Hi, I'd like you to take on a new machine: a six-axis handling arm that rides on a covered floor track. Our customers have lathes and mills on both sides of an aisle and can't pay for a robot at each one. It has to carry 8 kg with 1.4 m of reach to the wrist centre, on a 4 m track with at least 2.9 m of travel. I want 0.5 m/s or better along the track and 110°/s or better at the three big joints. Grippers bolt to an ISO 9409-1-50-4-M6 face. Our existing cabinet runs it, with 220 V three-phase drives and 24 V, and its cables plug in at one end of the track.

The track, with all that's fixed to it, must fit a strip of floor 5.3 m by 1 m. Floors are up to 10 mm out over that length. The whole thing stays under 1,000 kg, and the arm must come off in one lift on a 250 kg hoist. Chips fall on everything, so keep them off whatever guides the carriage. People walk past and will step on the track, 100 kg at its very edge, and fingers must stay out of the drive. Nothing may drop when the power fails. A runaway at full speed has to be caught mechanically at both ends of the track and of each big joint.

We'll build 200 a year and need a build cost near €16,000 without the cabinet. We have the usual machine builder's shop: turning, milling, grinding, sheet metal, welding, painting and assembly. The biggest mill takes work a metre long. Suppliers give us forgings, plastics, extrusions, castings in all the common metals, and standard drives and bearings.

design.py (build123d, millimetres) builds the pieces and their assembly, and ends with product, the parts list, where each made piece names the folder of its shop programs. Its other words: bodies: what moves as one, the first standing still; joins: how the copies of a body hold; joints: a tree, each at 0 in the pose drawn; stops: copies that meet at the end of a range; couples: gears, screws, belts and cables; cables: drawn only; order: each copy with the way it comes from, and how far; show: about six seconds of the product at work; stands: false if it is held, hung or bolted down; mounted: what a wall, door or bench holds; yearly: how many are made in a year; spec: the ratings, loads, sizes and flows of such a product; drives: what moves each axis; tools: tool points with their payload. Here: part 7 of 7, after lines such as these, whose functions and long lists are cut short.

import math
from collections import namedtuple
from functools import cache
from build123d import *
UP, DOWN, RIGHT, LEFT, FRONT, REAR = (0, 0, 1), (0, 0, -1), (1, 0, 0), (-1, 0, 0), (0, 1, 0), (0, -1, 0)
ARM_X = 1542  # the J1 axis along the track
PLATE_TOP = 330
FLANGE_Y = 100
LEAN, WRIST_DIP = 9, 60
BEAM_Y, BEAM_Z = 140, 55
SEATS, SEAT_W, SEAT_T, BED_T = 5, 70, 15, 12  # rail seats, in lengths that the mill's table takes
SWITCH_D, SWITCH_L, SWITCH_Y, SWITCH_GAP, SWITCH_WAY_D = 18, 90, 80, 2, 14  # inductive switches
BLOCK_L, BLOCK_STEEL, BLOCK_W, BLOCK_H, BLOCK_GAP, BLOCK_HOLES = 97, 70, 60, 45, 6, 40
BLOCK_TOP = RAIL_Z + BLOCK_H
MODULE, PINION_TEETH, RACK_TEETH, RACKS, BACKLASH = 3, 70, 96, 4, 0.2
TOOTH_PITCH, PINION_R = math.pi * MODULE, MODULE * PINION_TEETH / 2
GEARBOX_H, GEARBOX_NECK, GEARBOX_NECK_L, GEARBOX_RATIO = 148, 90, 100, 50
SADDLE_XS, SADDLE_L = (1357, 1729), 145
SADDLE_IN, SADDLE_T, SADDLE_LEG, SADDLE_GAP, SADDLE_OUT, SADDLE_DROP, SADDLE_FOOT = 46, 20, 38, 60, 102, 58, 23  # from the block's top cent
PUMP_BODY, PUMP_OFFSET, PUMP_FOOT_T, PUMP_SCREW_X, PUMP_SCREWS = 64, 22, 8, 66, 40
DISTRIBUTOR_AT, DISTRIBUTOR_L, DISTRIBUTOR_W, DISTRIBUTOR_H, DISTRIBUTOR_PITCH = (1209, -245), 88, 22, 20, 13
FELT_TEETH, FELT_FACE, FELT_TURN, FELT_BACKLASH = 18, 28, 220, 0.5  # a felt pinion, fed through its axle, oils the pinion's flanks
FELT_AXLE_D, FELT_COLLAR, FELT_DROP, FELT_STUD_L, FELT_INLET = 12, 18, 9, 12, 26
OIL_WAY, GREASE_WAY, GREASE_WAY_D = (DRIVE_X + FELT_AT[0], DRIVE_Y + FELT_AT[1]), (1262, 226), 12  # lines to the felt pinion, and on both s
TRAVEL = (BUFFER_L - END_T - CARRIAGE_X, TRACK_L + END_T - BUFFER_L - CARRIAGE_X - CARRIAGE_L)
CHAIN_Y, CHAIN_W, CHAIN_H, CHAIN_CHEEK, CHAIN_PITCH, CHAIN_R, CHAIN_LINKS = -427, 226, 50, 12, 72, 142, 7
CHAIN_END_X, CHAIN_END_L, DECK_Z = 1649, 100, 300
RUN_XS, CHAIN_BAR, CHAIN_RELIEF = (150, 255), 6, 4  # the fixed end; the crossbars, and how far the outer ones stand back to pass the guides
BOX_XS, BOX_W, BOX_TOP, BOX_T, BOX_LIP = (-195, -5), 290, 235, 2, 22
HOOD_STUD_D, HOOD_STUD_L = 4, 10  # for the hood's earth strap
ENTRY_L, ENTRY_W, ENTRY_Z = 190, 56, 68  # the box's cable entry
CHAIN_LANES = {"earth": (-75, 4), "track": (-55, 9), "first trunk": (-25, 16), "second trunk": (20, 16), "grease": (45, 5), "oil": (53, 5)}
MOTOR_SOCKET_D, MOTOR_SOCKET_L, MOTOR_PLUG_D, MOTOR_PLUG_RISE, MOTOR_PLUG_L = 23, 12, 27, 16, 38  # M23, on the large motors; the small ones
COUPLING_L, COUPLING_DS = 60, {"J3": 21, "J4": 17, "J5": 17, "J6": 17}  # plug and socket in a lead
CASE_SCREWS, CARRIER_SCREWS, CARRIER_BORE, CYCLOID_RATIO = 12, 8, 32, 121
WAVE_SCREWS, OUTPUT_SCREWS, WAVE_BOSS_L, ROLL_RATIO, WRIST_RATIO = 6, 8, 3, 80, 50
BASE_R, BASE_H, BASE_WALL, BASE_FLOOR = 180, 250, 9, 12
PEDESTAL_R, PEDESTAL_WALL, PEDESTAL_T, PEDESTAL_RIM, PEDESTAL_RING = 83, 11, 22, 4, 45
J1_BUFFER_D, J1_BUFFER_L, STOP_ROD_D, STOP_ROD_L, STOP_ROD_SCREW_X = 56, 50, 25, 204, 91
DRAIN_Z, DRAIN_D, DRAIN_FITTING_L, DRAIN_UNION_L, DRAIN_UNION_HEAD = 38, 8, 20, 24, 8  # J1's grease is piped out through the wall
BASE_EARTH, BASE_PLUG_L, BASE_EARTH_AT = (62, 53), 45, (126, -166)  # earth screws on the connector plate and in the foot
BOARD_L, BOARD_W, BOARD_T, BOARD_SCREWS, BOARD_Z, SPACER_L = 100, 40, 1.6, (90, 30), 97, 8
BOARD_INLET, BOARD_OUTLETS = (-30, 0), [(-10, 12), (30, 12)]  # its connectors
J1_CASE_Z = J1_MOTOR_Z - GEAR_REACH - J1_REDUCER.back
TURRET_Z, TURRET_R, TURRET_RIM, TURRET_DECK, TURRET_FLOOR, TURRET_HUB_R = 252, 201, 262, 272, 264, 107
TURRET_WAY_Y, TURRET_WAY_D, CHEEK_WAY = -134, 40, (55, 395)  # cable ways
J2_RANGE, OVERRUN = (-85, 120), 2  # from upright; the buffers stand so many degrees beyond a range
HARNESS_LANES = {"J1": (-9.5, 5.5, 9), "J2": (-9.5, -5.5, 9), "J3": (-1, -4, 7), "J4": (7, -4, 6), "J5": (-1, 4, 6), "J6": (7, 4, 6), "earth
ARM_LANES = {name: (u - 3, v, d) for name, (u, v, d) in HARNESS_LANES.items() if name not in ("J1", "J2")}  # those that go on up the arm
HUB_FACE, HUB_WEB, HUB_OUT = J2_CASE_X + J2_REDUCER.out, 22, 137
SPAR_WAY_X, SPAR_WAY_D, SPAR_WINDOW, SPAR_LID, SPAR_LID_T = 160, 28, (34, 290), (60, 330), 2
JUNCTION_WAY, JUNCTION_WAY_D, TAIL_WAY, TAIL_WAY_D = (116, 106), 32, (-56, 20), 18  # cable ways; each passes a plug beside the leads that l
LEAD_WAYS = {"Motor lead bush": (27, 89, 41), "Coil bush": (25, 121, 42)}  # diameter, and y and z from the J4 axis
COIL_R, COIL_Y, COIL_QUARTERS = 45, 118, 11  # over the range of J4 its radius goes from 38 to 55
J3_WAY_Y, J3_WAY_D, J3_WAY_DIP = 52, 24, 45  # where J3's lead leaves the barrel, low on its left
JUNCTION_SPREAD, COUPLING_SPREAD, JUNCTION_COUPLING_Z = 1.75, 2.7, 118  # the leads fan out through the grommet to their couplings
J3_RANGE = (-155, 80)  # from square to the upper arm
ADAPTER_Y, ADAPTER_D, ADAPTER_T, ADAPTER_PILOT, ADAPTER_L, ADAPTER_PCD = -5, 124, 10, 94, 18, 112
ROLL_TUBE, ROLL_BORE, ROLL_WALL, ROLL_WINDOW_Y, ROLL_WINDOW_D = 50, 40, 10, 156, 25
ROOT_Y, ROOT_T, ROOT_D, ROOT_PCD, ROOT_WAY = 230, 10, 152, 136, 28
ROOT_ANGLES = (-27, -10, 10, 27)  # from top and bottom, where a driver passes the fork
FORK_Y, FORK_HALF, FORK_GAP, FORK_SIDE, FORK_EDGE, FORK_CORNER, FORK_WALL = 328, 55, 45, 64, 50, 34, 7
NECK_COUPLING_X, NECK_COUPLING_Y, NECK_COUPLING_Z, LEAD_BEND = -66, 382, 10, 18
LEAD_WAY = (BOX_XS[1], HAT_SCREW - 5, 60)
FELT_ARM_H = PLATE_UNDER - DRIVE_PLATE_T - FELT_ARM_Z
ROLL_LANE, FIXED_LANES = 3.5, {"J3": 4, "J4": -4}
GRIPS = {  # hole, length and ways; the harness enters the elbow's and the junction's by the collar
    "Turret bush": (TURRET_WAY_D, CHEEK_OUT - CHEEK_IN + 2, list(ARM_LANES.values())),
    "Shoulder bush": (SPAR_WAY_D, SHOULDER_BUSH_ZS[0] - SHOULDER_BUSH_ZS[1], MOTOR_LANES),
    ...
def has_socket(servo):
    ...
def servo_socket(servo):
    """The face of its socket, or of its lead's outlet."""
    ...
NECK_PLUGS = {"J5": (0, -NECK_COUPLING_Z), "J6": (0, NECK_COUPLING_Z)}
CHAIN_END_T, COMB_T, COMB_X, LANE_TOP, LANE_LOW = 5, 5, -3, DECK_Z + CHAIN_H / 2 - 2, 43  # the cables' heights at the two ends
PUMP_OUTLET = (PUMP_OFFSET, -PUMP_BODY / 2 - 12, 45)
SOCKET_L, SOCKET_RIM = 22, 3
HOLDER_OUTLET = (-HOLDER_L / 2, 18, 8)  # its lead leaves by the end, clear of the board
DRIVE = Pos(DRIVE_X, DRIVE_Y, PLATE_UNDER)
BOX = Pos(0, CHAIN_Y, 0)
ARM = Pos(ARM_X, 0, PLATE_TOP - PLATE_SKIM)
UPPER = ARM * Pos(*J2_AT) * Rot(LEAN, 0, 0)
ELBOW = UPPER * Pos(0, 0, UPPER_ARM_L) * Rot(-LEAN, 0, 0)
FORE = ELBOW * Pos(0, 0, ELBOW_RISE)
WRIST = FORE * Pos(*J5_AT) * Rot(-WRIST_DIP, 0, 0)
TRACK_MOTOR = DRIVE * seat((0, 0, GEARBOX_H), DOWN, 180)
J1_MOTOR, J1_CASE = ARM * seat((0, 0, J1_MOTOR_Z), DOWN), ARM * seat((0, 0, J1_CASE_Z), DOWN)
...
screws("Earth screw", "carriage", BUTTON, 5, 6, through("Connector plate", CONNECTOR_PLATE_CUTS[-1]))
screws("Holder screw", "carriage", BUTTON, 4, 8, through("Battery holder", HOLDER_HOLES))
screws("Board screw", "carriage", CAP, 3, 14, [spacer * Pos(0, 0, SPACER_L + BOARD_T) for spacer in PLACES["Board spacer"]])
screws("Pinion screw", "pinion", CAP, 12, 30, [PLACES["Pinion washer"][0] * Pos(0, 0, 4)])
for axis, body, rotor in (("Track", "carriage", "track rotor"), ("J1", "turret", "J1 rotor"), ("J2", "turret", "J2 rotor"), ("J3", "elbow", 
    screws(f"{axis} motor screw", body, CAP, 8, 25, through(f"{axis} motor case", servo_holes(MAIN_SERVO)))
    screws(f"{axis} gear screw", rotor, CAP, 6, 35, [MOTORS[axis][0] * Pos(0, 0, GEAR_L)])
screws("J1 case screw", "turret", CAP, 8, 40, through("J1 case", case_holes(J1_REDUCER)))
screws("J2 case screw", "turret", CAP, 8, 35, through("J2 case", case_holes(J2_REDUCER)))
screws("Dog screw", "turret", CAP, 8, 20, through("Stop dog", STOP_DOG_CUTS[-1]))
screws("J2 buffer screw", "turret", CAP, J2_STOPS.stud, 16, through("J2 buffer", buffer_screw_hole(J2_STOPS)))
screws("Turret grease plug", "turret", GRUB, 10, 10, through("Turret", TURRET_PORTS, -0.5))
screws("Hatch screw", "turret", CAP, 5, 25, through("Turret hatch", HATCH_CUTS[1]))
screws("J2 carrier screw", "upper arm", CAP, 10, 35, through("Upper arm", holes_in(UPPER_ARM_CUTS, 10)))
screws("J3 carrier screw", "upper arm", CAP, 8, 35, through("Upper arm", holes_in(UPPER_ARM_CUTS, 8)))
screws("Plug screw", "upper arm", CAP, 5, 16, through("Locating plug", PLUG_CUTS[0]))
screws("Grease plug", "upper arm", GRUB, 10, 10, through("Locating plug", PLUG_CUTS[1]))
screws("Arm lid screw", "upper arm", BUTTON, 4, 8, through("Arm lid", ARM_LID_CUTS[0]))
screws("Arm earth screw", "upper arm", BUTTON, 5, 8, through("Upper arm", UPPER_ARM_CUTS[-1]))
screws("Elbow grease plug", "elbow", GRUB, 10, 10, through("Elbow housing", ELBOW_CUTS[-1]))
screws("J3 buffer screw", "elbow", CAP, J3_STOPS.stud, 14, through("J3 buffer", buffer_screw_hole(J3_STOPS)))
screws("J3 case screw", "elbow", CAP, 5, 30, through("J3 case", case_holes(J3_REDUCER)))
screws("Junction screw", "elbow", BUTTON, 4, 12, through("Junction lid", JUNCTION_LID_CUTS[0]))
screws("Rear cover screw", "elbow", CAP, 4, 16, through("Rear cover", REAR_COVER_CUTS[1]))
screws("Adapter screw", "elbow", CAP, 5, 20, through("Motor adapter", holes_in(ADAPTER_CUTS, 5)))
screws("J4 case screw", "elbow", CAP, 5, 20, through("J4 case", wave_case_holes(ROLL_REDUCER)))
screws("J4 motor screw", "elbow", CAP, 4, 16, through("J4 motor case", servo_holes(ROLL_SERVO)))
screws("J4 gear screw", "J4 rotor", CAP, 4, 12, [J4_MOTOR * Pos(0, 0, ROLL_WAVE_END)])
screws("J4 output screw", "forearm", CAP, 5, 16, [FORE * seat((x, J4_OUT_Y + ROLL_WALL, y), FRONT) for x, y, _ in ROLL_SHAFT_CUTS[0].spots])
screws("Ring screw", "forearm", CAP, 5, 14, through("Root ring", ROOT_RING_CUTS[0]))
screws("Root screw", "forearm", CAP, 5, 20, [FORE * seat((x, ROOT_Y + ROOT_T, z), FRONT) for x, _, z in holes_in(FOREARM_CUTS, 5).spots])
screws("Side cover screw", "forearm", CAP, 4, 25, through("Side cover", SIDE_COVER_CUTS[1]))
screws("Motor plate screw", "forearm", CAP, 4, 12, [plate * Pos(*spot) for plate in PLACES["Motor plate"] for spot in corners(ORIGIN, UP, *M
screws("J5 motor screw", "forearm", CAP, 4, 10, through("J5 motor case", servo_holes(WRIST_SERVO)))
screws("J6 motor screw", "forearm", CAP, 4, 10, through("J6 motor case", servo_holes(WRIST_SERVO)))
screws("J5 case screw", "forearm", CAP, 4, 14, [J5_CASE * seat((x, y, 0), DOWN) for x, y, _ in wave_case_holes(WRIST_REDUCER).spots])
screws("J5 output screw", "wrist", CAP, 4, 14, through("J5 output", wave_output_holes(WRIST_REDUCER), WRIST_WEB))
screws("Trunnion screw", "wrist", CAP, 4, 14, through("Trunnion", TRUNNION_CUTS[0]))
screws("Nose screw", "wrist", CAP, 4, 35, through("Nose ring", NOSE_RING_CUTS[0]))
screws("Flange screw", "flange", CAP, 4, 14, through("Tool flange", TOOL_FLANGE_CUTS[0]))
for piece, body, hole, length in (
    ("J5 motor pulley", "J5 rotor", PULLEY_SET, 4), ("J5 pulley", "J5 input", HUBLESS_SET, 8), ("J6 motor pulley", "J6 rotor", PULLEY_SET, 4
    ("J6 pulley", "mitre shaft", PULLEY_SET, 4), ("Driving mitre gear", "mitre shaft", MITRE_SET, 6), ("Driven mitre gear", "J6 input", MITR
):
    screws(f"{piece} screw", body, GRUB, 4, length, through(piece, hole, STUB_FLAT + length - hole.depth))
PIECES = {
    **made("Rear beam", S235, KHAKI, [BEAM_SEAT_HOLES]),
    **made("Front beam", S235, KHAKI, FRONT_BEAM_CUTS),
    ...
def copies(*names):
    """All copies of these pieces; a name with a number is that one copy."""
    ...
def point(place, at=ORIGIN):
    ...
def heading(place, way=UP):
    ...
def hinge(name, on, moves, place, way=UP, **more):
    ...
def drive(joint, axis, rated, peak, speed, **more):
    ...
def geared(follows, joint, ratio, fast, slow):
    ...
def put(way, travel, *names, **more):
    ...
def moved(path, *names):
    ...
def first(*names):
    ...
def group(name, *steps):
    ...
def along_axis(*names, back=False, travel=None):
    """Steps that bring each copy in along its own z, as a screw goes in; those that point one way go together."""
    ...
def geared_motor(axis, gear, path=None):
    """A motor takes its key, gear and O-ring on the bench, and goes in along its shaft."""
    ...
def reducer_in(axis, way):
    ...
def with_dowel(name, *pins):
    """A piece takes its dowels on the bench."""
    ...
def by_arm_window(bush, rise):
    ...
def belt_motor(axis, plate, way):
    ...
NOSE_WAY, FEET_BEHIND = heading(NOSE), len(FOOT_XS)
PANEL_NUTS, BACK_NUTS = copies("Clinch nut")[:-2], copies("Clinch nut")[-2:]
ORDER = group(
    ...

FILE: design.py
    put(UP, 30, "Distributor", "Zero pin", "Base dowel", "Base diamond pin"),
    along_axis("Distributor screw"),
    put(UP, 50, "Chain bracket"),
    along_axis("Bracket screw"),
    {"put": copies("Chain run", "Chain bend"), "in_place": "threaded"},
    along_axis("Run screw", "Chain screw"),
    group(
        "arm",
        first("Turret"),
        reducer_in("J1", DOWN),
        with_dowel("dog", "Dog dowel"),
        put(DOWN, 30, "@dog"),
        along_axis("Dog screw"),
        along_axis("Harness grip", "Turret bush", travel=230),
        group(
            "base",
            first("Base"),
            group("clamp", first("Harness clamp"), along_axis("Clamp insert", travel=30)),
            put(UP, BASE_H, "@clamp"),
            put(UP, 30, "Pedestal ring", "J1 carrier dowel"),
            group("stop", first("Stop block"), along_axis("J1 buffer", travel=20)),
            put(UP, 120, "@stop"),
            put(RIGHT, STOP_ROD_L + 10, "Stop rod"),
            along_axis("Stop rod screw"),
            put(UP, 60, "Stop lid"),
            along_axis("Drain union", travel=40),
            along_axis("Stop lid screw", "Base earth screw", "Clamp screw", "Drain plug"),
        ),
        put(DOWN, 150, "@base"),
        along_axis("J1 carrier screw"),
        put(DOWN, 140, "Drain fitting"),
        geared_motor("J1", "J1 input gear", [(0, 0, 70), (0, -20, 0), (0, 0, 400)]),
    ),
    put(UP, 60, "@arm"),
    along_axis("Base bolt", travel=300),
    put(LEFT, 30, "Turret hatch"),
    along_axis("Hatch screw"),
    reducer_in("J2", RIGHT),
    geared_motor("J2", "J2 input gear"),
    along_axis("Turret grease plug"),
    along_axis("J2 buffer", travel=25),
    along_axis("J2 buffer screw", travel=60),
    group("upper arm", first("Upper arm"), put(LEFT, 30, "J2 carrier dowel", "J3 carrier dowel"), by_arm_window("Shoulder bush", 100), by_arm_window("Elbow bush", -130)),
    put(RIGHT, 60, "@upper arm"),
    along_axis("J2 carrier screw"),
    group(
        "elbow",
        first("Elbow housing"),
        along_axis("Thread insert", travel=40),
        along_axis("Junction bush", "J3 bush", "J3 buffer", travel=25),
        along_axis("J3 buffer screw", travel=45),
        along_axis(*LEAD_WAYS, travel=80),
        reducer_in("J3", RIGHT),
        geared_motor("J3", "J3 input gear"),
        along_axis("Elbow grease plug"),
        group("roll drive", first("Motor adapter"), put(FRONT, 30, "J4 case", "J4 output"), along_axis("J4 case screw"), geared_motor("J4", "J4 wave generator")),
        put(REAR, 140, "@roll drive"),
        along_axis("Adapter screw"),
        group("roll shaft", first("Roll shaft"), put(REAR, 150, "Roll bearing outer", "Roll bearing inner"), along_axis("J4 dowel", "Roll bush", travel=30)),
        put(FRONT, 190, "@roll shaft"),
        along_axis("J4 output screw", travel=190),
        put(FRONT, 40, "Roll seal"),
        with_dowel("root ring", "Ring dowel", "Shaft dowel"),
        put(FRONT, 30, "@root ring"),
        along_axis("Ring screw"),
        put(REAR, 90, "Rear cover"),
        along_axis("Rear cover screw"),
    ),
    put(LEFT, 120, "@elbow"),
    along_axis("J3 carrier screw"),
    group("junction pad", first("Junction pad"), put(UP, 45, *[f"{axis} coupling" for axis in COUPLINGS])),
    put(RIGHT, 70, "@junction pad"),
    group("plugs", first("Locating plug"), put(LEFT, 20, "Plug ring"), along_axis("Grease plug")),
    put(RIGHT, 60, "@plugs"),
    along_axis("Plug screw", "Arm earth screw"),
    group(
        "forearm",
        first("Forearm"),
        with_dowel("wrist body", "J5 dowel"),
        put(FRONT, 120, "@wrist body"),
        group("J5 reducer", first("J5 case", "J5 output", "J5 wave generator"), put(LEFT, 30, "J5 pulley"), along_axis("J5 pulley screw")),
        put(LEFT, 60, "@J5 reducer"),
        along_axis("J5 case screw", "J5 output screw"),
        group(
            "trunnion",
            first("Trunnion"),
            group("mitre shaft", first("Mitre shaft"), put(RIGHT, 60, "Mitre bearing outer-1", "Mitre bearing inner-1")),
            put(LEFT, 70, "@mitre shaft"),
            put(RIGHT, 40, "Mitre bearing outer-2", "Mitre bearing inner-2"),
            put(RIGHT, 30, "Circlip"),
            put(LEFT, 30, "Driving mitre gear"),
            put(RIGHT, 30, "J6 pulley"),
            along_axis("Driving mitre gear screw", "J6 pulley screw"),
        ),
        put(RIGHT, 70, "@trunnion"),
        along_axis("Trunnion screw"),
        put(RIGHT, 40, "Fork bearing outer", "Fork bearing inner"),
        put(RIGHT, 40, "Puller plug", "Zero plug"),
        put(RIGHT, 40, "Fork circlip"),
        group("J6 reducer", first("J6 case", "J6 output", "J6 wave generator"), along_axis("Mitre spacer", "Mitre shim", "Driven mitre gear", back=True, travel=50), along_axis("Driven mitre gear screw")),
        put(NOSE_WAY, 60, "@J6 reducer"),
        put(NOSE_WAY, 50, "Nose ring"),
        along_axis("Nose screw"),
        with_dowel("tool flange", "J6 dowel"),
        put(NOSE_WAY, 20, "@tool flange"),
        along_axis("Flange screw"),
        belt_motor("J5", "Motor plate-1", LEFT),
        belt_motor("J6", "Motor plate-2", RIGHT),
        put(LEFT, 20, "J5 belt"),
        put(RIGHT, 20, "J6 belt"),
        along_axis("Motor plate screw"),
    ),
    put(FRONT, 40, "@forearm"),
    moved([(0, 30, 0), (0, 0, 60)], *copies("Root screw")[:len(ROOT_ANGLES)]),
    moved([(0, 30, 0), (0, 0, -60)], *copies("Root screw")[len(ROOT_ANGLES):]),
    group("neck pad", first("Neck pad"), put(FRONT, 45, *[f"{axis} neck coupling" for axis in NECK_COUPLINGS])),
    put(LEFT, 60, "@neck pad"),
    along_axis("Cover gasket", "Side cover", "Junction lid", "Arm lid", travel=30),
    along_axis("Side cover screw", "Junction screw", "Arm lid screw"),
    group(
        "panel",
        first("Connector plate"),
        put(REAR, 40, *ARM_SOCKETS),
        put(FRONT, 40, *[f"{name} nut" for name in ARM_SOCKETS]),
        put(FRONT, 20, "Battery holder", "Board spacer"),
        put(FRONT, 20, "Battery board"),
        along_axis("Holder screw", "Board screw", "Earth screw"),
        put(FRONT, 20, "Cell"),
    ),
    moved([(0, -25, 0), (0, 0, 120)], "@panel"),
    along_axis("Panel screw"),
    put(REAR, 20, *BASE_PLUGS),
)["steps"]

BEAMS = ["Rear beam-1", "Front beam-1"]
JOINS = [
    # MAG fillet welds
    *[[member, beam, "weld"] for member in copies("Cross member", "End member") for beam in BEAMS],
    ["Rack ledge-1", "Front beam-1", "weld"],
    *[[arm, support, "weld"] for arm, support in zip(copies("Cover arm"), copies("Cover support"))],
    *[[foot, BEAMS[k // FEET_BEHIND], "weld"] for k, foot in enumerate(copies("Foot"))],
    *[[gusset, other, "weld"] for k, gusset in enumerate(copies("Gusset")) for other in (f"Foot-{k // 2 + 1}", BEAMS[k // 2 // FEET_BEHIND])],
    *[[screw, pad, "rests"] for screw, pad in zip(copies("Jack screw"), copies("Levelling pad"))],
    *[[sheet, "Pinion guard-1", "weld"] for sheet in copies("Guard floor", "Guard lid")],
    # The box is seal-welded all round
    ["Box panel-1", "Box back-1", "weld"],
    *[[side, sheet, "weld"] for side in copies("Box side") for sheet in ("Box panel-1", "Box back-1")],
    ["Box gasket-1", "Box hood-1", "glue"],
    ["Hood stud-1", "Box hood-1", "press"],
    *[[nut, sheet, "press"] for nuts, sheet in ((PANEL_NUTS, "Box panel-1"), (BACK_NUTS, "Box back-1")) for nut in nuts],
    *[[bush, "Box back-1", "press"] for bush in copies("Lead bush", "Cable entry")],
    *[[bush, "Turret-1", "press"] for bush in copies("Harness grip", "Turret bush")],
    *[[bush, "Upper arm-1", "press"] for bush in copies("Shoulder bush", "Elbow bush")],
    *[[bush, "Elbow housing-1", "press"] for bush in copies("Junction bush", "J3 bush", *LEAD_WAYS)],
    *[[insert, "Elbow housing-1", "press"] for insert in copies("Thread insert")],
    ["Roll bush-1", "Roll shaft-1", "press"],
    ["Clamp insert-1", "Harness clamp-1", "clamp"],
    *[[plug, "Forearm-1", "press"] for plug in copies("Puller plug", "Zero plug")],
    ["Junction pad-1", "Elbow housing-1", "glue"],
    *[[f"{axis} coupling-1", "Junction pad-1", "press"] for axis in COUPLINGS],
    ["Neck pad-1", "Forearm-1", "glue"],
    *[[f"{axis} neck coupling-1", "Neck pad-1", "press"] for axis in NECK_COUPLINGS],
    *[[grout, other, "glue"] for k, grout in enumerate(copies("Seat grout")) for other in (BEAMS[k // SEATS], f"Rail seat-{k + 1}")],
    *[[grout, "Rack ledge-1", "glue"] for grout in copies("Rack grout")],
    *[[dowel, f"Rack-{k // 2 + 1}", "press"] for k, dowel in enumerate(copies("Rack dowel"))],
    *[[cell, "Battery holder-1", "snap"] for cell in copies("Cell")],
    *[[dowel, copies(keeper)[k * len(PLACES[keeper]) // len(PLACES[name])], "press"] for name, (keeper, _) in DOWELS.items() for k, dowel in enumerate(copies(name))],
    ["Roll seal-1", "Elbow housing-1", "press"],
    ["Roll bearing inner-1", "Roll shaft-1", "press"],
    ["Fork bearing inner-1", "Trunnion-1", "press"],
    *[[ring, "Mitre shaft-1", "press"] for ring in copies("Mitre bearing inner")],
]


# Cables and grease lines

def leg(body, place, *marks):
    """Stations of a cable on one body, as (point, way) in a place's coordinates."""
    return [(body, Vector(point(place, at)), Vector(heading(place, way)).normalized()) for at, way in marks]


def lane(stations, u, v, grommet=HARNESS_GRIP):
    """The same way from a grommet on, shifted sideways so that the cables of the harness lie side by side."""
    across, last, shifted = Vector(heading(grommet, RIGHT)), stations[0][2], []
    for body, at, way in stations:
        across, last = across - (way + last) * across.dot(way) / (1 + way.dot(last)), way
        shifted.append((body, at + across * u + way.cross(across) * v, way))
    return shifted


def cable(d, *legs, finish="black rubber"):
    return {"d": d, "finish": finish, "through": [[body, [round(v, 2) for v in at], [round(v, 3) for v in way]] for stations in legs for body, at, way in stations]}


def gripped(bush, body, way=UP, x=0):
    """Through a grommet: UP leaves by its collar, and DOWN enters by it."""
    return leg(body, BUSHES[bush], *[((x, 0, z), way) for z in (-GRIPS[bush][1], 2)[::way[2]]])


def coupled(place, body, z=0):
    return leg(body, place, ((0, 0, z), UP))


def to_motor(axis, body):
    motor, size = MOTORS[axis]
    if has_socket(size):
        return leg(body, PLACES[f"{axis} motor plug"][0], ((MOTOR_PLUG_L, 0, MOTOR_PLUG_RISE), LEFT))
    return leg(body, motor, (servo_socket(size), RIGHT))


def behind(socket, v=0):
    return point(SOCKETS[socket], (0, v, -SOCKET_L))


def from_box(name, at, *legs, **more):
    """A cable from a socket of the connection box through duct and chain to the carriage."""
    y, d = CHAIN_LANES[name]
    fixed = leg("frame", BOX * Pos(0, y, 0), ((BOX_XS[1] - 5, 0, ENTRY_Z), RIGHT), ((BOX_XS[1] + 10, 0, ENTRY_Z), RIGHT), ((RUN_XS[0], 0, LANE_LOW), RIGHT), ((RUN_XS[1] + 40, 0, LANE_LOW), RIGHT))
    r, turns = (LANE_TOP - LANE_LOW) / 2, [k * math.pi / 4 for k in range(5)]
    bend = [((CHAIN_PITCH + r * math.sin(t), 0, LANE_LOW + r - r * math.cos(t)), (math.cos(t), 0, math.sin(t))) for t in turns]
    return cable(d, leg("frame", WORLD, (at, RIGHT)), fixed, leg("carriage", BOX * Pos(CHAIN_END_X, y, 0), *bend, ((COMB_X - COMB_T, 0, LANE_TOP), LEFT)), *legs, **more)

def from_loop(name, socket, *legs, **more):
    """A cable of the harness, from a socket of the base through the clamp, and round the pedestal into the turret."""
    u, v, d = HARNESS_LANES[name]
    clamped = lane(BASE_ENTRY[::-1], u, v, BUSHES["Clamp insert"])[::-1]
    return cable(d, leg("carriage", ARM_SOCKETS[socket], ((u, -v, -SOCKET_L), DOWN)), clamped, lane(BASE_LOOP[::-1], u, v)[::-1], *legs, **more)


def up_the_arm(name, bushes=None):
    """From grommet to grommet."""
    u, v, _ = ARM_LANES[name]
    spread = {bush: JUNCTION_SPREAD if bush == "Junction bush" else 1 for bush in list(ARM_RUN)[:bushes]}
    return lane(BASE_LOOP[-1:] + WELL_RUN, u, v)[1:] + [station for bush, k in spread.items() for station in lane(ARM_RUN[bush], k * u, k * v, BUSHES[bush])]


def past_junction(axis, *legs):
    return cable(HARNESS_LANES[axis][2], coupled(COUPLINGS[axis], "elbow", COUPLING_L), *legs)


def past_neck(axis, *legs):
    return cable(HARNESS_LANES[axis][2], coupled(NECK_COUPLINGS[axis], "forearm", COUPLING_L), *legs, to_motor(axis, "forearm"))


def between_motors(z):
    return leg("forearm", FORE, ((NECK_COUPLING_X + LEAD_BEND, NECK_COUPLING_Y + COUPLING_L + LEAD_BEND, z), RIGHT))


def in_lead_bush(k):
    return point(BOX * Pos(*LEAD_WAY) * Rot(90 * k, 0, 0), (0, 0, 2.85))


def to_screw(name, body):
    return leg(body, PLACES[name][0], ((0, 0, 2), DOWN))


def switch_lead(k):
    """It is tied under the cross members."""
    x, y, z = SWITCHES[k].position.X, SWITCH_Y - 6 * k, 23 + 5 * k
    along = [((x - 40, y, z), LEFT), ((60, y, z), LEFT)]
    return cable(4, leg("frame", WORLD, (point(PLACES["Limit switch"][k], (0, 0, -SWITCH_L)), DOWN), ((x, SWITCH_Y, BEAM_Z + 10), DOWN), *along, ((12, 20, z), REAR), ((14, -220, z), REAR),
                        (in_lead_bush(k), LEFT), ((-70, -400, 170 + 5 * k), (-1, -4, 0.5)), (behind("Box socket", 4 * k - 4), LEFT)))


def grease_line(side, k):
    """From an outlet of its own to the left or right block of one rail."""
    shift = 5 * k - 2.5
    x, y, nipple = GREASE_WAY[0] + shift, side * GREASE_WAY[1], (side * (BEAM_Y + 21), BLOCK_TOP - 12)
    port = (DISTRIBUTOR_AT[0] + side * (1 + (k == (side < 0))) * DISTRIBUTOR_PITCH, DISTRIBUTOR_AT[1], PLATE_TOP + DISTRIBUTOR_H + 10)
    if side > 0:
        over = [((1254, -250, 385 + shift), (1, 0, -0.3)), ((1290 + shift, -200, 352), FRONT), ((1290 + shift, 150, 338), FRONT), ((x + 6, y - 22, 350), (-1, 3, 0))]
    else:
        over = [((1226, -234, 400 + shift), (4, 1, 0))]
    past = [((SADDLE_XS[0] + u * SADDLE_L / 2, side * (BEAM_Y + (BLOCK_W / 2 + SADDLE_LEG) / 2), BLOCK_TOP - 22), RIGHT) for u in (-0.75, 1)]
    under = [((x, y, PLATE_TOP), DOWN), ((x, y, 215), DOWN), ((x + 2, y - side * 26, 192), (0, -side, 0))]
    return cable(4, leg("carriage", WORLD, (port, UP), *over, *under, *past * k, ((SADDLE_XS[k] - BLOCK_L / 2, *nipple), RIGHT)), finish=HOSE)


WORLD, HOSE, EARTH = Location(), "white plastic", "#80a020 plastic"
BASE_ENTRY = leg("carriage", ARM, ((-16, -200, 42), (0.1, 1, -0.2))) + gripped("Clamp insert", "carriage")
BASE_LOOP = [  # a loop round the pedestal gives J1 its slack
    *leg("carriage", ARM, ((102, -88, 40), (1, 1.1, 0.3)), ((135, -10, 66), (0.1, 1, 0.4)), ((122, 62, 126), UP), ((130, -25, 185), (-1, -6, 0.5)), ((72, -114, 196), (-5, -3, 0.5))),
    *leg("turret", ARM, ((0, TURRET_WAY_Y, TURRET_Z - 2), UP), ((0, TURRET_WAY_Y, TURRET_FLOOR), UP)),
]
WELL_RUN = leg("turret", ARM, ((45, -116, 305), (5, 4, 0)), ((87, -50, 305), FRONT), ((84, 15, 315), (0, 2, 1)), ((80, CHEEK_WAY[0] - 4, 360), (0, 0.2, 1)))
ARM_RUN = {  # grommets grip it on both sides of J2 and J3, and it crosses their axes in free loops
    "Turret bush": gripped("Turret bush", "turret") + leg("turret", ARM, ((188, 82, 452), (0.2, 0.6, 1))) + leg("upper arm", UPPER, ((SPAR_WAY_X + 10, 0, 0), (-0.2, 0, 1))),
    "Shoulder bush": gripped("Shoulder bush", "upper arm"),
    "Elbow bush": gripped("Elbow bush", "upper arm", DOWN) + leg("elbow", ELBOW, ((186, 28, 12), (0.3, 1, 0.4)), ((152, 100, 26), (-1, 0.3, 0.5))),
    "Junction bush": gripped("Junction bush", "elbow", DOWN),
}


def roll_coil(axis, side):
    """Loose turns round the roll shaft, gripped at both ends, give J4 its slack; then through shaft and neck, and out into the left bay."""
    shift, lead = side * ROLL_LANE, (ROLL_WINDOW_Y - COIL_Y) / COIL_QUARTERS
    turns = [((-COIL_R * math.sin(t), COIL_Y + shift + lead * k, COIL_R * math.cos(t)), (-math.cos(t), 2 * lead / math.pi / COIL_R, -math.sin(t))) for k in range(COIL_QUARTERS) for t in [k * math.pi / 2]]
    z = -NECK_PLUGS[axis][1]
    return [
        *(leg("elbow", FORE, ((106, 123, 42), (-1, 0.1, 0))) if side > 0 else []),
        *gripped("Coil bush", "elbow", DOWN, shift),
        *leg("elbow", FORE, *turns),
        *leg("forearm", FORE, ((COIL_R + 2, ROLL_WINDOW_Y + shift, -20), UP)),
        *gripped("Roll bush", "forearm", DOWN, shift),
        *leg("forearm", FORE, ((shift - 8, ROLL_WINDOW_Y + 30, 0), FRONT), ((shift, ROOT_Y, 0), FRONT), ((0, FORK_Y - 8, z), FRONT), ((NECK_COUPLING_X + LEAD_BEND, NECK_COUPLING_Y - LEAD_BEND, z), LEFT)),
        *coupled(NECK_COUPLINGS[axis], "forearm"),
    ]


# The controller stands in a cabinet of its own, with the mains switch and all fuses, and plugs into the connection box. It supplies
#   220 V three-phase PWM from seven drives: 10 A each for track, J1 and J2, 5.5 A for J3, 2.8 A for J4, 1.1 A each for J5 and J6 (three times that at peak);
#   24 V, 8 A: seven brakes (an output of each drive), both pumps (two relay outputs), three switches (inputs: home and two overtravel);
#   5 V, 1 A: seven absolute encoders (RS-485 to their drives). Six cells in the base keep the arm's counts at 3.6 V, through the battery board;
#   the track's encoder has its cell in the cabinet.
# Each motor has one hybrid cable: three phases, earth, and seven signal poles (two for the brake, four for the encoder, one for its screen), with two
# more from its cell. It earths the casting that it is screwed to; box, frame, base and upper arm have earth wires and screws of their own,
# on bare metal, and straps bond the box's hood and the base's connector plate.
# The first trunk feeds J1 and J2 (30 A at peak, on 40 A poles), and the second J3 (16.5 A, on 25 A poles) and J4 to J6 (8.4 A at most, on 13 A poles),
# with six signal poles to spare. Track motor (30 A, on 40 A poles), pumps, switches and earth have round sockets of four sizes.
# The cabinet's two-channel stop button and the overtravel switches cut the drives' torque and the brakes' 24 V.
CABLES = [
    *[from_box(name, point(socket, (0, 0, -30)), leg("carriage", PLACES[plug][0], ((0, 0, BASE_PLUG_L), DOWN)))
      for name, socket, plug in zip(("first trunk", "second trunk"), OBLONGS.values(), BASE_PLUGS)],
    from_box("track", behind("Track socket"), leg("carriage", WORLD, ((1545, -482, 350), (-3, 0, 1)), ((1430, -400, 420), (-1, 1, 1))), to_motor("Track", "carriage")),
    *[from_box(name, behind("Pump socket", 6 * k - 3), leg("carriage", Pos(0, 7 * k, 0), ((1540, -368, 346), (-4, 1, 0)), ((1425, -305, 354), (-5, 4, 0)), ((1325, -215, 342), (-1, 1, 0))),
               leg("carriage", pump, ((PUMP_OFFSET + PUMP_BODY / 2, 0, 14), LEFT))) for k, (name, pump) in enumerate((("grease", GREASER), ("oil", OILER)))],
    from_box("earth", behind("Earth socket"), leg("carriage", WORLD, ((1612, -480, 370), (-1, 2, 3)), ((1640, -385, 410), (1, 2, 0)), ((1668, -235, 408), FRONT)), to_screw("Base earth screw", "carriage"), finish=EARTH),
    cable(4, leg("carriage", PLACES["Base earth screw"][0], ((2, -3, 2), UP)), leg("carriage", ARM, ((130, -225, 52), REAR), ((100, -318, 52), LEFT)), to_screw("Earth screw", "carriage"), finish=EARTH),
    cable(4, leg("frame", WORLD, (behind("Earth socket", 6), RIGHT)), to_screw("Box earth screw", "frame"), finish=EARTH),
    cable(4, leg("frame", PLACES["Box earth screw"][0], ((-2, 2, 2), UP)), leg("frame", WORLD, ((-108, -505, 105), (0, 1, 2)), ((-125, -470, 185), (0, 1, 1))),
          leg("frame", HOOD_STUD, ((0, 0, HOOD_STUD_L), DOWN)), finish=EARTH),
    cable(4, leg("frame", PLACES["Box earth screw"][0], ((2, 2, 2), UP)), leg("frame", WORLD, ((-80, -450, 42), FRONT), ((-52, -345, 50), (1, 4, 0.5)), (in_lead_bush(3), RIGHT), ((68, -255, 72), (1, 2, 0))),
          to_screw("Frame earth screw", "frame"), finish=EARTH),
    *[switch_lead(k) for k in range(len(SWITCHES))],
    from_loop("J1", "Base socket", leg("turret", ARM, ((-50, -114, 328), (-5, 3, 3))), to_motor("J1", "turret")),
    from_loop("J2", "Base socket", leg("turret", ARM, ((-50, -112, 300), (-5, 4, 0)), ((-90, -30, 302), FRONT), ((-88, 48, 370), UP), ((-86, 66, 470), (0, 0.2, 1))), to_motor("J2", "turret")),
    *[from_loop(axis, "Second base socket", up_the_arm(axis), coupled(place, "elbow")) for axis, place in COUPLINGS.items()],
    past_junction("J3", gripped("Motor lead bush", "elbow", DOWN, FIXED_LANES["J3"]), leg("elbow", FORE, ((36, 86, 42), (-1, -0.4, 0)), ((0, 68, 46), (-1, -0.5, 0)), ((-42, J3_WAY_Y, 0), DOWN)),
                  gripped("J3 bush", "elbow"), to_motor("J3", "elbow")),
    past_junction("J4", leg("elbow", FORE, ((106, 86, 41), (-1, -0.1, 0))), gripped("Motor lead bush", "elbow", DOWN, FIXED_LANES["J4"]),
                  leg("elbow", FORE, ((36, 74, 44), (-1, -0.7, 0.2)), ((0, 48, 54), (-1, -0.6, 0)), *[((TAIL_WAY[0], y, TAIL_WAY[1]), REAR) for y in (12, ADAPTER_Y)], ((-44, -34, 39), (5, -4, 6)), ((-21, -41, 55), RIGHT)),
                  to_motor("J4", "elbow")),
    past_junction("J5", roll_coil("J5", -1)),
    past_junction("J6", roll_coil("J6", 1)),
    past_neck("J5", between_motors(6)),
    past_neck("J6", between_motors(-12), leg("forearm", FORE, ((-16, 468, -14), (3, 1, 0)), ((9, 477, -5), (4, 0, 1)))),
    from_loop("earth", "Second base socket", up_the_arm("earth", 1)[:-1], leg("upper arm", UPPER, ((HUB_OUT + 8, -22, 12), (-0.5, 0.6, 1))), to_screw("Arm earth screw", "upper arm"), finish=EARTH),
    cable(5, leg("carriage", HOLDER, (HOLDER_OUTLET, LEFT)), leg("carriage", BOARD, ((-72, -17, 14), (0, 1, 1)), ((-50, -2, 28), (1, 0.1, 0)), ((*BOARD_INLET, BOARD_T + 6), DOWN))),
    *[cable(3, leg("carriage", BOARD, ((x, y, BOARD_T + 6), UP), ((x, 26, 30), FRONT)), leg("carriage", socket, ((0, 12, -SOCKET_L), UP))) for (x, y), socket in zip(BOARD_OUTLETS, ARM_SOCKETS.values())],
    cable(4, leg("carriage", GREASER, (PUMP_OUTLET, REAR)), leg("carriage", PLACES["Distributor"][0], ((0, 0, DISTRIBUTOR_H + 10), DOWN)), finish=HOSE),
    *[grease_line(side, k) for side in (1, -1) for k in range(len(SADDLE_XS))],
    cable(4, leg("carriage", OILER, (PUMP_OUTLET, REAR)), leg("carriage", WORLD, ((1195, -132, 375), LEFT), ((1163, -170, 362), REAR), ((1158, -280, 360), REAR), ((1172, -390, 374), (1, -2, 0)), ((*OIL_WAY, PLATE_TOP), DOWN)),
          leg("carriage", FELT, ((0, 0, FELT_ARM_H), DOWN), ((0, 0, FELT_INLET), DOWN)), finish=HOSE),
    cable(DRAIN_D, leg("carriage", PLACES["Drain fitting"][0], ((0, 0, DRAIN_FITTING_L), UP)), leg("carriage", ARM, ((PEDESTAL_R - 25, 0, DRAIN_Z), RIGHT)), leg("carriage", DRAIN_UNION_AT, ((0, 0, -DRAIN_UNION_L), UP)), finish=HOSE),
]

product = {
    "name": "Six-axis arm, 8 kg, on a 4 m floor track",
    "yearly": 200,
    "pieces": PIECES,
    "bodies": {body: copies(*pieces) for body, pieces in BODIES.items()},
    "joins": JOINS,
    "joints": [
        {"name": "track", "type": "slide", "on": "frame", "moves": "carriage", "at": [ARM_X, 0, BLOCK_TOP], "axis": RIGHT, "range": TRAVEL},
        hinge("J1", "carriage", "turret", ARM * Pos(0, 0, J1_CASE_Z), range=[-170, 170]),
        hinge("J2", "turret", "upper arm", UPPER, LEFT, range=[end + LEAN for end in J2_RANGE]),
        hinge("J3", "upper arm", "elbow", ELBOW, LEFT, range=[end - LEAN for end in J3_RANGE]),
        hinge("J4", "elbow", "forearm", J4_CASE, range=[-180, 180]),
        hinge("J5", "forearm", "wrist", WRIST, LEFT, range=[-135 - WRIST_DIP, 135 - WRIST_DIP]),
        hinge("J6", "wrist", "flange", J6_CASE, range=[-360, 360]),
        hinge("pinion", "carriage", "pinion", DRIVE),
        hinge("felt pinion", "carriage", "felt pinion", FELT),
        hinge("track rotor", "carriage", "track rotor", TRACK_MOTOR, DOWN),
        hinge("J1 rotor", "turret", "J1 rotor", J1_MOTOR, DOWN),
        hinge("J2 rotor", "turret", "J2 rotor", J2_MOTOR, DOWN),
        hinge("J3 rotor", "elbow", "J3 rotor", J3_MOTOR, DOWN),
        hinge("J4 rotor", "elbow", "J4 rotor", J4_MOTOR),
        hinge("J5 input", "forearm", "J5 input", J5_CASE, DOWN),
        hinge("J5 rotor", "forearm", "J5 rotor", J5_MOTOR),
        hinge("J6 input", "wrist", "J6 input", J6_CASE),
        hinge("mitre shaft", "wrist", "mitre shaft", MITRE),
        hinge("J6 rotor", "forearm", "J6 rotor", J6_MOTOR),
    ],
    "stops": [{"joint": "track", "at": end, "between": ["Carriage plate-1", buffer]} for end, buffer in zip(TRAVEL, ("Buffer-1", "Buffer-3"))],
    "couples": [
        {"follows": "pinion", "drive": "track", "ratio": math.degrees(1 / PINION_R), "between": ["Pinion-1", "Rack-2"]},
        geared("track rotor", "pinion", GEARBOX_RATIO, "Gearbox sun", "Gearbox output"),
        {"follows": "felt pinion", "drive": "pinion", "ratio": -PINION_TEETH / FELT_TEETH, "between": ["Felt pinion-1", "Pinion-1"]},
        geared("J1 rotor", "J1", -CYCLOID_RATIO, "J1 input gear", "J1 carrier"),
        geared("J2 rotor", "J2", CYCLOID_RATIO, "J2 input gear", "J2 carrier"),
        geared("J3 rotor", "J3", -CYCLOID_RATIO, "J3 input gear", "J3 carrier"),
        geared("J4 rotor", "J4", -ROLL_RATIO, "J4 wave generator", "J4 output"),
        geared("J5 input", "J5", -WRIST_RATIO, "J5 wave generator", "J5 output"),
        {"follows": "J5 rotor", "drive": "J5 input", "between": ["J5 motor pulley-1", "J5 pulley-1"], "belt": "J5 belt-1"},
        geared("J6 input", "J6", -WRIST_RATIO, "J6 wave generator", "J6 output"),
        {"follows": "mitre shaft", "drive": "J6 input", "ratio": -1, "between": ["Driving mitre gear-1", "Driven mitre gear-1"]},
        {"follows": "J6 rotor", "drive": "mitre shaft", "between": ["J6 motor pulley-1", "J6 pulley-1"], "belt": "J6 belt-1"},
    ],
    # The lesser of the reducer's rating and the motor's torque x ratio x efficiency (0.9 planetary, 0.8 cycloidal, 0.7 strain wave)
    "drives": [
        drive("track", "Track", 2700, 5000, 600),
        drive("J1", "J1", 610, 1800, 130),
        drive("J2", "J2", 600, 1500, 130),
        drive("J3", "J3", 245, 610, 130),
        drive("J4", "J4", 34, 74, 270),
        drive("J5", "J5", 16, 34, 250),
        drive("J6", "J6", 11, 32, 450, **{"with": "J5"}),
    ],
    "tools": [{"on": "Tool flange-1", "at": point(NOSE, (0, 0, FLANGE_Y)), "payload_kg": 8}],
    "stands": False,
    "mounted": copies("Floor anchor", "Levelling pad"),
    "cables": CABLES,
    "order": ORDER,
    "show": [
        {"move": {"J1": -25, "J2": 50, "J3": -15, "J5": -5, "J6": 90}, "seconds": 1.1},
        {"move": {"J2": 5, "J3": -10, "J5": 35}, "seconds": 0.8},
        {"move": {"track": -1000, "J1": 60, "J4": 90, "J5": -20, "J6": -270}, "seconds": 2},
        {"move": {"J2": 55, "J3": -20, "J4": 0, "J5": -5}, "seconds": 1},
        {"move": {"track": 0, "J1": 0, "J2": 0, "J3": 0, "J5": 0, "J6": 0}, "seconds": 2},
    ],
    # Mass: 180 kg for the arm, and an estimate of 150 kg a metre for the track
    "spec": {"grams": 780000, "volts": 220, "mates": [["Tool flange-1", "PCD 50"]]},
}
